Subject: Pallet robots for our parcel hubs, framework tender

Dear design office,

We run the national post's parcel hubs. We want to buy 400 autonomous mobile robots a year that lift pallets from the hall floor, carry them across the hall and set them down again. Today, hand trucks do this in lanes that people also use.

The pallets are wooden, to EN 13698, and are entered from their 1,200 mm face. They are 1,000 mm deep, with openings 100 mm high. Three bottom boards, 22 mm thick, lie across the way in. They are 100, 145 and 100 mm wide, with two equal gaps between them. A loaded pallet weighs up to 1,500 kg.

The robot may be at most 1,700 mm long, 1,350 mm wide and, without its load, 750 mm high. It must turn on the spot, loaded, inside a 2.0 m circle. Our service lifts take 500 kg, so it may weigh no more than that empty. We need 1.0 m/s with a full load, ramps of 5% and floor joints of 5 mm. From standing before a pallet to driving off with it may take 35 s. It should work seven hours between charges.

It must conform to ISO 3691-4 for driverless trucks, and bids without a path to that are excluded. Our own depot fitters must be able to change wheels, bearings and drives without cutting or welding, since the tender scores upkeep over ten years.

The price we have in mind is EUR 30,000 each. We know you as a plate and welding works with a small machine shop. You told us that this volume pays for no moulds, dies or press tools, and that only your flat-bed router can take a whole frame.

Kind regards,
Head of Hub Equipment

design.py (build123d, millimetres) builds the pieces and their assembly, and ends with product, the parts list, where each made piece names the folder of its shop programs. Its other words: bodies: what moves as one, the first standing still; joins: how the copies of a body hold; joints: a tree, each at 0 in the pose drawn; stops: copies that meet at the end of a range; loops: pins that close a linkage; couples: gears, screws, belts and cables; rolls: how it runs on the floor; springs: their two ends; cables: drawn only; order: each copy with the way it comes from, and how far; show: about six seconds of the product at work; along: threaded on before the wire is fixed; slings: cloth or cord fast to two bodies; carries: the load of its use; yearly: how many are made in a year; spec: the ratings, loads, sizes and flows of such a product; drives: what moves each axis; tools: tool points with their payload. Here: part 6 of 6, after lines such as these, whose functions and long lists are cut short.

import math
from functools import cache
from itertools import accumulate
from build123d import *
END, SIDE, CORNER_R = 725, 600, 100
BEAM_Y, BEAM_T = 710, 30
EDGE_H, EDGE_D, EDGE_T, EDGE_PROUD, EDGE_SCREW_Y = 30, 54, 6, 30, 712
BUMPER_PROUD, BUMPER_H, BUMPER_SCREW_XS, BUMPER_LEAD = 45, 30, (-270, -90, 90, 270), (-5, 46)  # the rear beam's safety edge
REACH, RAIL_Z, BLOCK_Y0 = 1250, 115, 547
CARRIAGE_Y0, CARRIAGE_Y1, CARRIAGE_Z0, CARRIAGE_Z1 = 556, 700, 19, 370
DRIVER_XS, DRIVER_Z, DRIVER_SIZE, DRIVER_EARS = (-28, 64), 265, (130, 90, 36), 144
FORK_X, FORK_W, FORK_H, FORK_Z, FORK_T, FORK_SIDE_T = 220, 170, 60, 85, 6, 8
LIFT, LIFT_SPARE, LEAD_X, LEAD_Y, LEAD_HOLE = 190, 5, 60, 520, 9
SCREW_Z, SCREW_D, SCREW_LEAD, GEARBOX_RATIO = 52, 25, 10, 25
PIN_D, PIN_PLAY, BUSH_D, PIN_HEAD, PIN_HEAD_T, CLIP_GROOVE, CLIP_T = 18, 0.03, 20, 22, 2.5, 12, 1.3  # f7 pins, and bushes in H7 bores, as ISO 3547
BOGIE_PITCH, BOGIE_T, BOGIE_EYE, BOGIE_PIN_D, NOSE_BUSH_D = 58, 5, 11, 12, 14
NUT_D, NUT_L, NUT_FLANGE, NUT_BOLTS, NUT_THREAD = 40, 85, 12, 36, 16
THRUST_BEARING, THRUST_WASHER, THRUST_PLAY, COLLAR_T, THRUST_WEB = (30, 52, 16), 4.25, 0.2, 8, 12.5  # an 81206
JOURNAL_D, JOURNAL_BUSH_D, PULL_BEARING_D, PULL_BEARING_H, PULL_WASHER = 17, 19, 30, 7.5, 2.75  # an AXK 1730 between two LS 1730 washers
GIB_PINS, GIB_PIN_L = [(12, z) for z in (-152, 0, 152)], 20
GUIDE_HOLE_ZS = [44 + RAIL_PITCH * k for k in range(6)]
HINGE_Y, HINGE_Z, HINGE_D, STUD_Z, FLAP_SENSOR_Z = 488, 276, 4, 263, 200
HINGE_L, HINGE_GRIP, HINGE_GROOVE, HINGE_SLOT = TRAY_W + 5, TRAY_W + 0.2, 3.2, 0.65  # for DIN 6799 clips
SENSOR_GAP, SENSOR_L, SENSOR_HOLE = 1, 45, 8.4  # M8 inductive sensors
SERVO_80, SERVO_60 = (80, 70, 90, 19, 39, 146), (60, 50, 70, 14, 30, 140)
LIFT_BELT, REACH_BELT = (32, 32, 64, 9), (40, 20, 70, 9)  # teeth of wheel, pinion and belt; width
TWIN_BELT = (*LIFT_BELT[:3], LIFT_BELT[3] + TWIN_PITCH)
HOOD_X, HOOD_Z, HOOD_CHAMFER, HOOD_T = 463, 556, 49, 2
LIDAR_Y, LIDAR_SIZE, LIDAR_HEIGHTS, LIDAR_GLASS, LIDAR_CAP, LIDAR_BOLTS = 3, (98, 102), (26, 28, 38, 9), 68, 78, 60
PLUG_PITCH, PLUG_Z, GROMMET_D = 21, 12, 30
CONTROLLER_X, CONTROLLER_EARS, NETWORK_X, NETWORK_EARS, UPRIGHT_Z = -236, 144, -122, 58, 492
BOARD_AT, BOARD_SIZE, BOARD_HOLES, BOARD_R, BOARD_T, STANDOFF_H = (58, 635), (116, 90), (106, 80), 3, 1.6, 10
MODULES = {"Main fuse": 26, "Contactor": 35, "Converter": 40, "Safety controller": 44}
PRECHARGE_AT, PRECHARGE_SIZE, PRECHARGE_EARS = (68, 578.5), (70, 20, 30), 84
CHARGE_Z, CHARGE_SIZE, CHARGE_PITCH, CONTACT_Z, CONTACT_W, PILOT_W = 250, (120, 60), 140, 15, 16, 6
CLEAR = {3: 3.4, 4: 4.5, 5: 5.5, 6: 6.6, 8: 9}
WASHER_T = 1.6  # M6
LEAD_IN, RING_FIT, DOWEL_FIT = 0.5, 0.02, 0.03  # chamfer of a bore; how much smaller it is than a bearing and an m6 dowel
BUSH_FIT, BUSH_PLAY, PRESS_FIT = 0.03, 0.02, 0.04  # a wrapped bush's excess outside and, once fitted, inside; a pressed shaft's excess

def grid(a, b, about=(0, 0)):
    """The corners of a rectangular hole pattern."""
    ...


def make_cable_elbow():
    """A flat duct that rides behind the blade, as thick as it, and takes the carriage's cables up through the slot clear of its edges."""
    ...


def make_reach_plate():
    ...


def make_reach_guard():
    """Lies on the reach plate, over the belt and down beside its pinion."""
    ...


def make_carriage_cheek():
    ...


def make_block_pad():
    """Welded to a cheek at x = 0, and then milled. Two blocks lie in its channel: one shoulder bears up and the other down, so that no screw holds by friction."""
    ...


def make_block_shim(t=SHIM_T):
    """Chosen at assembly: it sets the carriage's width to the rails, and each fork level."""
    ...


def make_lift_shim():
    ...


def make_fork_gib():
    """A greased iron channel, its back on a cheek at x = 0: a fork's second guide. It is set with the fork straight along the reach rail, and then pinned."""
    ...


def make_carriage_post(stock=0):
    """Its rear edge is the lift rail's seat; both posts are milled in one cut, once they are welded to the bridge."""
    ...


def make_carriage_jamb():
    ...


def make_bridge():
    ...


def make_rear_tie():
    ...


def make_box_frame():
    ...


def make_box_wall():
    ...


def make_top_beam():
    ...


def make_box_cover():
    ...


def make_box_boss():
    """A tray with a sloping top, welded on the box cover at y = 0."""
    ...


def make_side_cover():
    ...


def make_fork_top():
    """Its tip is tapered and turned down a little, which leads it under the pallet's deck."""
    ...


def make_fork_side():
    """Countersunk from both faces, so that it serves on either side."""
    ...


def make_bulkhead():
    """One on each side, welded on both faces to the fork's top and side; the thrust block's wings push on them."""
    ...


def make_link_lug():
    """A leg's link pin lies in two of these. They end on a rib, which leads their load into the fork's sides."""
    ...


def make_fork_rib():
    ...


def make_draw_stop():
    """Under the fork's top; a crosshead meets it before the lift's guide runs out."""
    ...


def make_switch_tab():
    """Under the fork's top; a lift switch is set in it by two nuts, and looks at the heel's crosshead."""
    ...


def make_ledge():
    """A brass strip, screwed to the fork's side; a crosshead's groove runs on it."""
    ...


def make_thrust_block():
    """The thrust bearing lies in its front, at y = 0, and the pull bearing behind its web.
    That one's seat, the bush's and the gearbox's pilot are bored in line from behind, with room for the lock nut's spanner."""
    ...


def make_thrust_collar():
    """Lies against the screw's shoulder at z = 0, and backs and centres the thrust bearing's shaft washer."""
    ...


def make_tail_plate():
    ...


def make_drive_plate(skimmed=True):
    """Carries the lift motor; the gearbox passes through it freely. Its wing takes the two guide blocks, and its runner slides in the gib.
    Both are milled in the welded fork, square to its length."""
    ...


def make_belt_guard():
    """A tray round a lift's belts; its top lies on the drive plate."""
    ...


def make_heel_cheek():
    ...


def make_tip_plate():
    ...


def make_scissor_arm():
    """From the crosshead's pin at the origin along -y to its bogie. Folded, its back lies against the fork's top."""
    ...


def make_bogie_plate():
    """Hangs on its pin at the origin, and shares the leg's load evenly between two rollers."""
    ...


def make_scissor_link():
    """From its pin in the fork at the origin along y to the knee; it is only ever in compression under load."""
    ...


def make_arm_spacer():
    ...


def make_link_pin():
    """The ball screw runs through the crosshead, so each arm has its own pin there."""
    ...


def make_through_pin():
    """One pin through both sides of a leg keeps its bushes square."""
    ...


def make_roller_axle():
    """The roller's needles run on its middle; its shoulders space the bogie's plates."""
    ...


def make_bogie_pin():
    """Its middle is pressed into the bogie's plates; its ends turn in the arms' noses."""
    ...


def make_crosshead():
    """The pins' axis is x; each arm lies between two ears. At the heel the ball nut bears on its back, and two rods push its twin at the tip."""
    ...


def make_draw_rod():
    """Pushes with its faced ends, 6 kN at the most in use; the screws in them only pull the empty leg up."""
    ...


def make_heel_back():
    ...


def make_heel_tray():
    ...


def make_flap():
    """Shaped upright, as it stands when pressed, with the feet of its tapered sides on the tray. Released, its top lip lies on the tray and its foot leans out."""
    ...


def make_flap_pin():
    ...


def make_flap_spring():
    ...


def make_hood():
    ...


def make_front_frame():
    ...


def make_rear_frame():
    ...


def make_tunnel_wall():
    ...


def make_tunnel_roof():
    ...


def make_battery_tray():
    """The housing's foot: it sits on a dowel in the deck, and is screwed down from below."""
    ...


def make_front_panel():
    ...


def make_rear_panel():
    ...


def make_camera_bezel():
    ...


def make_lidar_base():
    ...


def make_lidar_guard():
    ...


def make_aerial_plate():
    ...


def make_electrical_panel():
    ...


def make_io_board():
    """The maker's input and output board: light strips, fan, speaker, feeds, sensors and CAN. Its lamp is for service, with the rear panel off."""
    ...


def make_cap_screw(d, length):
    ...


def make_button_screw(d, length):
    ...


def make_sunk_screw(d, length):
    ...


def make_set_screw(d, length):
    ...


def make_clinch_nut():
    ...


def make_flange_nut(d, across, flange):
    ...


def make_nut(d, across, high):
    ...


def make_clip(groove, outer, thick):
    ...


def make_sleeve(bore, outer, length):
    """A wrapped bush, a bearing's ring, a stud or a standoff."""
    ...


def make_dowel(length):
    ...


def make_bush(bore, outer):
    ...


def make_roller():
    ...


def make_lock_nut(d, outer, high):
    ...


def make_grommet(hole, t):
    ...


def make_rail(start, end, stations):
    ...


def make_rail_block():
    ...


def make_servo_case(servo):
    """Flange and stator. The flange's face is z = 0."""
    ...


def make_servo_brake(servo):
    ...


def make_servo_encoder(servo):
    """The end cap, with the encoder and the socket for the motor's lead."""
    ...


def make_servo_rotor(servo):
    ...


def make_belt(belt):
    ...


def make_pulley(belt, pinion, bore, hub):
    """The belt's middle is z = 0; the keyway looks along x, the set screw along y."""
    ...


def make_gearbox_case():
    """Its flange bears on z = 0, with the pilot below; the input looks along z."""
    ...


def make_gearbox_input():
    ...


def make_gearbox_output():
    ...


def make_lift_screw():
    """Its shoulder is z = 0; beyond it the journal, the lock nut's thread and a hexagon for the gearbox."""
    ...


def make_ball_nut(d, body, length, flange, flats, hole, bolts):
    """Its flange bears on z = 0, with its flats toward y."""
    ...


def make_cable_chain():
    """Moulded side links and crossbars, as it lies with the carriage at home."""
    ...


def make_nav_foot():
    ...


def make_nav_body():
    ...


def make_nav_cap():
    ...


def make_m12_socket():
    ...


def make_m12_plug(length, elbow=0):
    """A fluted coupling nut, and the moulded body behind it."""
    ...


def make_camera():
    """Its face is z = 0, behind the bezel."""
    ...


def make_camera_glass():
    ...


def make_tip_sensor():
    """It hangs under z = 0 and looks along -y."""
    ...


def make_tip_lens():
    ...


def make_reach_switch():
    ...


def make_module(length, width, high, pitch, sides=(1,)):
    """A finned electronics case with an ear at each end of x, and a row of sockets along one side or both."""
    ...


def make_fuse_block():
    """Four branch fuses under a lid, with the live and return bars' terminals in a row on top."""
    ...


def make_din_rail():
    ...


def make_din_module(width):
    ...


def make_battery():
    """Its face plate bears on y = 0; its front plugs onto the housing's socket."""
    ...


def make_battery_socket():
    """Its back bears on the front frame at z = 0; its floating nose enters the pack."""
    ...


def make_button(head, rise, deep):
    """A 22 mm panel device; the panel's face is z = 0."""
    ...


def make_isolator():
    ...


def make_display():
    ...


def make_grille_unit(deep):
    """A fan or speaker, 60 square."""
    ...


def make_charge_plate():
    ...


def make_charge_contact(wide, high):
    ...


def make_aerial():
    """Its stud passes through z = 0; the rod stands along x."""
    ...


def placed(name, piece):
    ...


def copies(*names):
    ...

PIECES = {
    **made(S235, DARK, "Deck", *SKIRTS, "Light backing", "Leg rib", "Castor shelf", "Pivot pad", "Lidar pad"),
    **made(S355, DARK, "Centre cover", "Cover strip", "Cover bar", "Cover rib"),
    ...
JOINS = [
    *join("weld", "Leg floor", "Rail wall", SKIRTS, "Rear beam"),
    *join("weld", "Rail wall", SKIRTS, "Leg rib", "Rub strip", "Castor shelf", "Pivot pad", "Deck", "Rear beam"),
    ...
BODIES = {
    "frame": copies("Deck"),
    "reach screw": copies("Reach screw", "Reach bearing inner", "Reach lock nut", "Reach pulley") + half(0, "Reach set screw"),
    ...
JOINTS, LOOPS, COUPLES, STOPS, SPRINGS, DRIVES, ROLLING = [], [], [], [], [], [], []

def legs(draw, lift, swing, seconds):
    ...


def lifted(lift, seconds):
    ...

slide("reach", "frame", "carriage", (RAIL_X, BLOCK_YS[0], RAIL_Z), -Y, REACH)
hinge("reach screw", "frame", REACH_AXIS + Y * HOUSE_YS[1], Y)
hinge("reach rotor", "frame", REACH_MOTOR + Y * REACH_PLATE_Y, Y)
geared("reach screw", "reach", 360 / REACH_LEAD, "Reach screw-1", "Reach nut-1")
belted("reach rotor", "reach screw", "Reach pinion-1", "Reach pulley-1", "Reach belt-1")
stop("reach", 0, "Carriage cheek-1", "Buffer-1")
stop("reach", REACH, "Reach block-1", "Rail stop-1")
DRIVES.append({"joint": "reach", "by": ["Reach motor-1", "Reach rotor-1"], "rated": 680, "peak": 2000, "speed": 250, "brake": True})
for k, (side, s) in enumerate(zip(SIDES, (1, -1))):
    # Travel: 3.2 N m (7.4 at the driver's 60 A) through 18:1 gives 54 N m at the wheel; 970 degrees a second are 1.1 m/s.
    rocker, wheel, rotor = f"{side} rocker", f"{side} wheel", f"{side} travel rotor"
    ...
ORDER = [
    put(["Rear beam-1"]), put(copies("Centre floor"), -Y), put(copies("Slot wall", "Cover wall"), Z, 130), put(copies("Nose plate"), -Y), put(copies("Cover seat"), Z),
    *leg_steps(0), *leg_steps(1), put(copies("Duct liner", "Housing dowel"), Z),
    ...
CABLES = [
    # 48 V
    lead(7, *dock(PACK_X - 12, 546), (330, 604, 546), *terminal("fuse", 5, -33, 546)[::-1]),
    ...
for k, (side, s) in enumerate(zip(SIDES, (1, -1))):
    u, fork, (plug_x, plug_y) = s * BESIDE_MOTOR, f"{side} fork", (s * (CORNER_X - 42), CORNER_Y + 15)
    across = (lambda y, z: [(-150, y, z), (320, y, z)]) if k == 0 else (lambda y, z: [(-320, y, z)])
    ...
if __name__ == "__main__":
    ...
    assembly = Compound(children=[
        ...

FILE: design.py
        *placed("Cable elbow", make_cable_elbow()),  # Cable elbow
        *placed("Elbow screw", make_cap_screw(4, 12)),  # Elbow screw
        *placed("Reach guard", make_reach_guard()),  # Reach guard
        *placed("Reach guard screw", make_button_screw(4, 8)),  # Reach guard screw
        *placed("Reach plate", make_reach_plate()),  # Reach plate
        *placed("Reach plate screw", make_cap_screw(5, 16)),  # Reach plate screw
        *placed("Reach motor", make_servo_case(SERVO_60)),  # Reach motor
        *placed("Reach brake", make_servo_brake(SERVO_60)),  # Reach brake
        *placed("Reach encoder", make_servo_encoder(SERVO_60)),  # Reach encoder
        *placed("Reach rotor", make_servo_rotor(SERVO_60)),  # Reach rotor
        *placed("Reach motor screw", make_cap_screw(5, 25)),  # Reach motor screw
        *placed("Reach motor nut", make_flange_nut(5, 8, 11.8)),  # Reach motor nut
        *placed("Reach pulley", make_pulley(REACH_BELT, False, 12, 30)),  # Reach pulley
        *placed("Reach belt", make_belt(REACH_BELT)),  # Reach belt
        *placed("Reach pinion", make_pulley(REACH_BELT, True, 14, 26)),  # Reach pinion
        *placed("Reach set screw", make_set_screw(4, 6)),  # Reach set screw
        *placed("Reach switch", make_reach_switch()),  # Reach switch
        *placed("Switch screw", make_cap_screw(3, 20)),  # Switch screw
        *placed("Cable chain", make_cable_chain()),  # Cable chain
        *placed("Chain foot screw", make_cap_screw(5, 16)),  # Chain foot screw
        *placed("Chain head screw", make_cap_screw(5, 8)),  # Chain head screw
        *placed("Carriage cheek", make_carriage_cheek()),  # Carriage cheek
        *placed("Carriage post", make_carriage_post()),  # Carriage post
        *placed("Carriage jamb", make_carriage_jamb()),  # Carriage jamb
        *placed("Bridge", make_bridge()),  # Bridge
        *placed("Rear tie", make_rear_tie()),  # Rear tie
        *placed("Box frame", make_box_frame()),  # Box frame
        *placed("Box wall", make_box_wall()),  # Box wall
        *placed("Top beam", make_top_beam()),  # Top beam
        *placed("Top beam screw", make_sunk_screw(6, 25)),  # Top beam screw
        *placed("Box cover", make_box_cover()),  # Box cover
        *placed("Box boss", make_box_boss()),  # Box boss
        *placed("Box screw", make_button_screw(4, 8)),  # Box screw
        *placed("Side cover", make_side_cover()),  # Side cover
        *placed("Side cover screw", make_button_screw(4, 8)),  # Side cover screw
        *placed("Block pad", make_block_pad()),  # Block pad
        *placed("Reach shim", make_block_shim()),  # Reach shim
        *placed("Reach block", make_rail_block()),  # Reach block
        *placed("Reach block screw", make_cap_screw(5, 10)),  # Reach block screw
        *placed("Fork gib", make_fork_gib()),  # Fork gib
        *placed("Gib washer", make_sleeve(6.4, 12, WASHER_T)),  # Gib washer
        *placed("Gib screw", make_cap_screw(6, 22)),  # Gib screw
        *placed("Gib pin", make_dowel(GIB_PIN_L)),  # Gib pin
        *placed("Lift rail", make_rail(CARRIAGE_Z0, CARRIAGE_Z1, GUIDE_HOLE_ZS)),  # Lift rail
        *placed("Lift rail screw", make_cap_screw(5, 18)),  # Lift rail screw
        *placed("Lift driver", make_module(*DRIVER_SIZE, DRIVER_EARS)),  # Lift driver
        *placed("Lift driver screw", make_button_screw(4, 10)),  # Lift driver screw
        *placed("Fork top", make_fork_top()),  # Fork top
        *placed("Fork side", make_fork_side()),  # Fork side
        *placed("Bulkhead", make_bulkhead()),  # Bulkhead
        *placed("Link lug", make_link_lug()),  # Link lug
        *placed("Fork rib", make_fork_rib()),  # Fork rib
        *placed("Draw stop", make_draw_stop()),  # Draw stop
        *placed("Ledge", make_ledge()),  # Ledge
        *placed("Ledge screw", make_sunk_screw(4, 16)),  # Ledge screw
        *placed("Switch tab", make_switch_tab()),  # Switch tab
        *placed("Lift switch", make_sleeve(0, 8, SENSOR_L)),  # Lift switch
        *placed("Lift switch nut", make_nut(8, 13, 4)),  # Lift switch nut
        *placed("Thrust block", make_thrust_block()),  # Thrust block
        *placed("Thrust block screw", make_cap_screw(6, 30)),  # Thrust block screw
        *placed("Tail plate", make_tail_plate()),  # Tail plate
        *placed("Drive plate", make_drive_plate()),  # Drive plate
        *placed("Heel cheek", make_heel_cheek()),  # Heel cheek
        *placed("Lift block", make_rail_block()),  # Lift block
        *placed("Lift shim", make_lift_shim()),  # Lift shim
        *placed("Belt guard", make_belt_guard()),  # Belt guard
        *placed("Belt guard screw", make_button_screw(4, 8)),  # Belt guard screw
        *placed("Lift block screw", make_cap_screw(5, 16)),  # Lift block screw
        *placed("Scissor link", make_scissor_link()),  # Scissor link
        *placed("Link bush", make_bush(PIN_D, BUSH_D)),  # Link bush
        *placed("Scissor arm", make_scissor_arm()),  # Scissor arm
        *placed("Arm bush", make_bush(PIN_D, BUSH_D)),  # Arm bush
        *placed("Nose bush", make_bush(BOGIE_PIN_D, NOSE_BUSH_D)),  # Nose bush
        *placed("Arm spacer", make_arm_spacer()),  # Arm spacer
        *placed("Spacer screw", make_sunk_screw(6, 25)),  # Spacer screw
        *placed("Knee pin", make_through_pin()),  # Knee pin
        *placed("Knee clip", make_clip(CLIP_GROOVE, 23, CLIP_T)),  # Knee clip
        *placed("Slider pin", make_link_pin()),  # Slider pin
        *placed("Slider clip", make_clip(CLIP_GROOVE, 23, CLIP_T)),  # Slider clip
        *placed("Pivot pin", make_through_pin()),  # Pivot pin
        *placed("Pivot clip", make_clip(CLIP_GROOVE, 23, CLIP_T)),  # Pivot clip
        *placed("Bogie plate", make_bogie_plate()),  # Bogie plate
        *placed("Bogie pin", make_bogie_pin()),  # Bogie pin
        *placed("Roller", make_roller()),  # Roller
        *placed("Roller axle", make_roller_axle()),  # Roller axle
        *placed("Crosshead", make_crosshead()),  # Crosshead

        *placed("Draw rod", make_draw_rod()),  # Draw rod
        *placed("Rod screw", make_cap_screw(6, 40)),  # Rod screw
        *placed("Lift screw", make_lift_screw()),  # Lift screw
        *placed("Lift nut", make_ball_nut(SCREW_D, NUT_D, NUT_L, NUT_FLANGE, 48, CLEAR[6], grid(NUT_BOLTS, NUT_BOLTS))),  # Lift nut
        *placed("Lift nut screw", make_cap_screw(6, 25)),  # Lift nut screw
        *placed("Thrust collar", make_thrust_collar()),  # Thrust collar
        *placed("Journal bush", make_sleeve(JOURNAL_D + BUSH_PLAY, JOURNAL_BUSH_D + BUSH_FIT, THRUST_WEB - LEAD_IN)),  # Journal bush
        *placed("Pull bearing seat", make_sleeve(JOURNAL_D + THRUST_PLAY, PULL_BEARING_D, PULL_WASHER)),  # Pull bearing seat
        *placed("Pull bearing needles", make_sleeve(JOURNAL_D, PULL_BEARING_D - 0.4, PULL_BEARING_H - PULL_WASHER)),  # Pull bearing needles
        *placed("Thrust bearing seat", make_sleeve(THRUST_BEARING[0] + 2, THRUST_BEARING[1], THRUST_WASHER)),  # Thrust bearing seat
        *placed("Thrust bearing rollers", make_sleeve(THRUST_BEARING[0], THRUST_BEARING[1] - 0.4, THRUST_BEARING[2] - THRUST_WASHER)),  # Thrust bearing rollers
        *placed("Lift lock nut", make_lock_nut(17, 28, 10)),  # Lift lock nut
        *placed("Gearbox case", make_gearbox_case()),  # Gearbox case
        *placed("Gearbox input", make_gearbox_input()),  # Gearbox input
        *placed("Gearbox output", make_gearbox_output()),  # Gearbox output
        *placed("Gearbox screw", make_cap_screw(5, 20)),  # Gearbox screw
        *placed("Lift motor", make_servo_case(SERVO_80)),  # Lift motor
        *placed("Lift brake", make_servo_brake(SERVO_80)),  # Lift brake
        *placed("Lift encoder", make_servo_encoder(SERVO_80)),  # Lift encoder
        *placed("Lift rotor", make_servo_rotor(SERVO_80)),  # Lift rotor
        *placed("Lift motor screw", make_cap_screw(6, 25)),  # Lift motor screw
        *placed("Lift motor nut", make_flange_nut(6, 10, 14.2)),  # Lift motor nut
        *placed("Lift pulley", make_pulley(TWIN_BELT, False, 14, 0)),  # Lift pulley
        *placed("Lift belt", make_belt(LIFT_BELT)),  # Lift belt
        *placed("Lift pinion", make_pulley(TWIN_BELT, True, 19, 0)),  # Lift pinion
        *placed("Pulley set screw", make_set_screw(4, 6)),  # Pulley set screw
        *placed("Pinion set screw", make_set_screw(4, 6)),  # Pinion set screw
        *placed("Heel back", make_heel_back()),  # Heel back
        *placed("Heel tray", make_heel_tray()),  # Heel tray
        *placed("Flap", make_flap()),  # Flap
        *placed("Heel screw", make_button_screw(4, 10)),  # Heel screw
        *placed("Heel nut", make_clinch_nut()),  # Heel nut
        *placed("Flap pin", make_flap_pin()),  # Flap pin
        *placed("Flap spacer", make_sleeve(HINGE_D + 0.2, 8, 4)),  # Flap spacer
        *placed("Flap clip", make_clip(HINGE_GROOVE, 7, 0.6)),  # Flap clip
        *placed("Flap stud", make_sleeve(0, 4, 10)),  # Flap stud
        *placed("Flap spring", make_flap_spring()),  # Flap spring
        *placed("Flap sensor", make_sleeve(0, 8, SENSOR_L)),  # Flap sensor
        *placed("Flap sensor nut", make_nut(8, 13, 4)),  # Flap sensor nut
        *placed("Tip plate", make_tip_plate()),  # Tip plate
        *placed("Tip screw", make_button_screw(4, 10)),  # Tip screw
        *placed("Tip sensor", make_tip_sensor()),  # Tip sensor
        *placed("Fork grommet", make_grommet(LEAD_HOLE, FORK_T)),  # Fork grommet
        *placed("Tip lens", make_tip_lens()),  # Tip lens
        *placed("Tip sensor screw", make_cap_screw(3, 16)),  # Tip sensor screw
        *placed("Hood", make_hood()),  # Hood
        *placed("Hood nut", make_clinch_nut()),  # Hood nut
        *placed("Front frame", make_front_frame()),  # Front frame
        *placed("Rear frame", make_rear_frame()),  # Rear frame
        *placed("Tunnel wall", make_tunnel_wall()),  # Tunnel wall
        *placed("Tunnel roof", make_tunnel_roof()),  # Tunnel roof
        *placed("Battery tray", make_battery_tray()),  # Battery tray
        *placed("Tray screw", make_cap_screw(6, 12)),  # Tray screw
        *placed("Front panel", make_front_panel()),  # Front panel
        *placed("Front screw", make_button_screw(4, 8)),  # Front screw
        *placed("Rear panel", make_rear_panel()),  # Rear panel
        *placed("Rear screw", make_button_screw(4, 8)),  # Rear screw
        *placed("Battery", make_battery()),  # Battery
        *placed("Battery screw", make_button_screw(4, 8)),  # Battery screw
        *placed("Battery socket", make_battery_socket()),  # Battery socket
        *placed("Socket screw", make_sunk_screw(4, 12)),  # Socket screw
        *placed("Camera bezel", make_camera_bezel()),  # Camera bezel
        *placed("Bezel screw", make_sunk_screw(3, 8)),  # Bezel screw
        *placed("Camera", make_camera()),  # Camera
        *placed("Camera glass", make_camera_glass()),  # Camera glass
        *placed("Camera screw", make_cap_screw(3, 8)),  # Camera screw
        *placed("Grommet", make_grommet(GROMMET_D, HOOD_T)),  # Grommet
        *placed("Lidar base", make_lidar_base()),  # Lidar base
        *placed("Lidar base screw", make_button_screw(4, 6)),  # Lidar base screw
        *placed("Lidar guard", make_lidar_guard()),  # Lidar guard
        *placed("Guard nut", make_clinch_nut()),  # Guard nut
        *placed("Guard screw", make_button_screw(4, 6)),  # Guard screw
        *placed("Lidar foot", make_nav_foot()),  # Lidar foot
        *placed("Lidar body", make_nav_body()),  # Lidar body
        *placed("Lidar window", make_sleeve(0, LIDAR_GLASS, LIDAR_HEIGHTS[2])),  # Lidar window
        *placed("Lidar cap", make_nav_cap()),  # Lidar cap
        *placed("Lidar screw", make_cap_screw(5, 10)),  # Lidar screw
        *placed("Lidar socket", make_m12_socket()),  # Lidar socket
        *placed("Elbow plug", make_m12_plug(30, 26)),  # Elbow plug
        *placed("Socket cap", make_m12_plug(12)),  # Socket cap
        *placed("Straight plug", make_m12_plug(40)),  # Straight plug
        *placed("Aerial plate", make_aerial_plate()),  # Aerial plate
        *placed("Aerial plate screw", make_button_screw(4, 6)),  # Aerial plate screw
        *placed("Aerial", make_aerial()),  # Aerial
        *placed("Aerial nut", make_nut(6, 10, 3.2)),  # Aerial nut
        *placed("Electrical panel", make_electrical_panel()),  # Electrical panel
        *placed("Panel nut", make_clinch_nut()),  # Panel nut
        *placed("Panel screw", make_button_screw(4, 10)),  # Panel screw
        *placed("Travel driver", make_module(*DRIVER_SIZE[:2], 56, DRIVER_EARS)),  # Travel driver
        *placed("Reach driver", make_module(*DRIVER_SIZE, DRIVER_EARS)),  # Reach driver
        *placed("Fuse block", make_fuse_block()),  # Fuse block
        *placed("Precharge module", make_module(*PRECHARGE_SIZE, PRECHARGE_EARS)),  # Precharge module
        *placed("Navigation controller", make_module(130, 70, 50, CONTROLLER_EARS, (1, -1))),  # Navigation controller
        *placed("Network switch", make_module(44, 70, 50, NETWORK_EARS, (1, -1))),  # Network switch
        *placed("Module screw", make_button_screw(4, 10)),  # Module screw
        *placed("DIN rail screw", make_button_screw(4, 6)),  # DIN rail screw
        *placed("Upright screw", make_button_screw(4, 10)),  # Upright screw
        *placed("Standoff", make_sleeve(3, 4.2, STANDOFF_H)),  # Standoff
        *placed("IO board", make_io_board()),  # IO board
        *placed("Board screw", make_cap_screw(3, 6)),  # Board screw
        *placed("DIN rail", make_din_rail()),  # DIN rail
        *placed("Main fuse", make_din_module(MODULES["Main fuse"])),  # Main fuse
        *placed("Contactor", make_din_module(MODULES["Contactor"])),  # Contactor
        *placed("Converter", make_din_module(MODULES["Converter"])),  # Converter
        *placed("Safety controller", make_din_module(MODULES["Safety controller"])),  # Safety controller
        *placed("Stop button", make_button(40, 30, 47)),  # Stop button
        *placed("Reset button", make_button(26, 12, 47)),  # Reset button
        *placed("Release key", make_button(24, 16, 47)),  # Release key
        *placed("Button nut", make_nut(22, 26, 4)),  # Button nut
        *placed("Isolator knob", make_button(48, 24, 13)),  # Isolator knob
        *placed("Isolator", make_isolator()),  # Isolator
        *placed("Display", make_display()),  # Display
        *placed("Charging plate", make_charge_plate()),  # Charging plate
        *placed("Charging contact", make_charge_contact(CONTACT_W, 6)),  # Charging contact
        *placed("Pilot contact", make_charge_contact(PILOT_W, 5)),  # Pilot contact
        *placed("Fitting screw", make_button_screw(4, 8)),  # Fitting screw
        *placed("Fitting nut", make_clinch_nut()),  # Fitting nut
        *placed("Fan", make_grille_unit(25)),  # Fan
        *placed("Speaker", make_grille_unit(28)),  # Speaker
        *placed("Grille screw", make_button_screw(4, 10)),  # Grille screw
    ])

SHOW_LIFTS = (0, 10, 25, 50, 80, 115, 150, LIFT - 4)
product = {
    "name": "Pallet lifting mobile robot",
    "yearly": 400,
    "pieces": PIECES,
    "bodies": BODIES,
    "joins": JOINS,
    "joints": JOINTS,
    "loops": LOOPS,
    "couples": COUPLES,
    "stops": STOPS,
    "springs": SPRINGS,
    "slings": [["Cable chain-1", "frame", "carriage"]],  # a chain of hinged links that rolls
    "drives": DRIVES,
    "rolls": {"along": [0, -1, 0], "wheels": ROLLING},
    "tools": [{"on": top, "at": [s * FORK_X, -100, FORK_Z], "payload_kg": 750} for top, s in zip(copies("Fork top"), (1, -1))],
    "carries": [{"on": copies("Deck"), "newtons": 9800}, {"on": copies("Centre cover"), "newtons": 4900}],
    "cables": CABLES,
    "order": ORDER,
    "show": [
        {"move": {"reach": REACH}, "seconds": 1.8},
        *[lifted(lift, 0.2) for lift in SHOW_LIFTS],
        {"move": {"reach": 0, "roll": REACH}, "seconds": 1.8},
        *[lifted(lift, 0.15) for lift in SHOW_LIFTS[-2::-1]],
        legs(0, 0, 0, 0.1),
    ],
    "spec": {"size": [2 * (SIDE + EDGE_PROUD), END + EDGE_PROUD + BEAM_Y + BEAM_T + BUMPER_PROUD, None], "grams": 450000, "volts": 48},
}
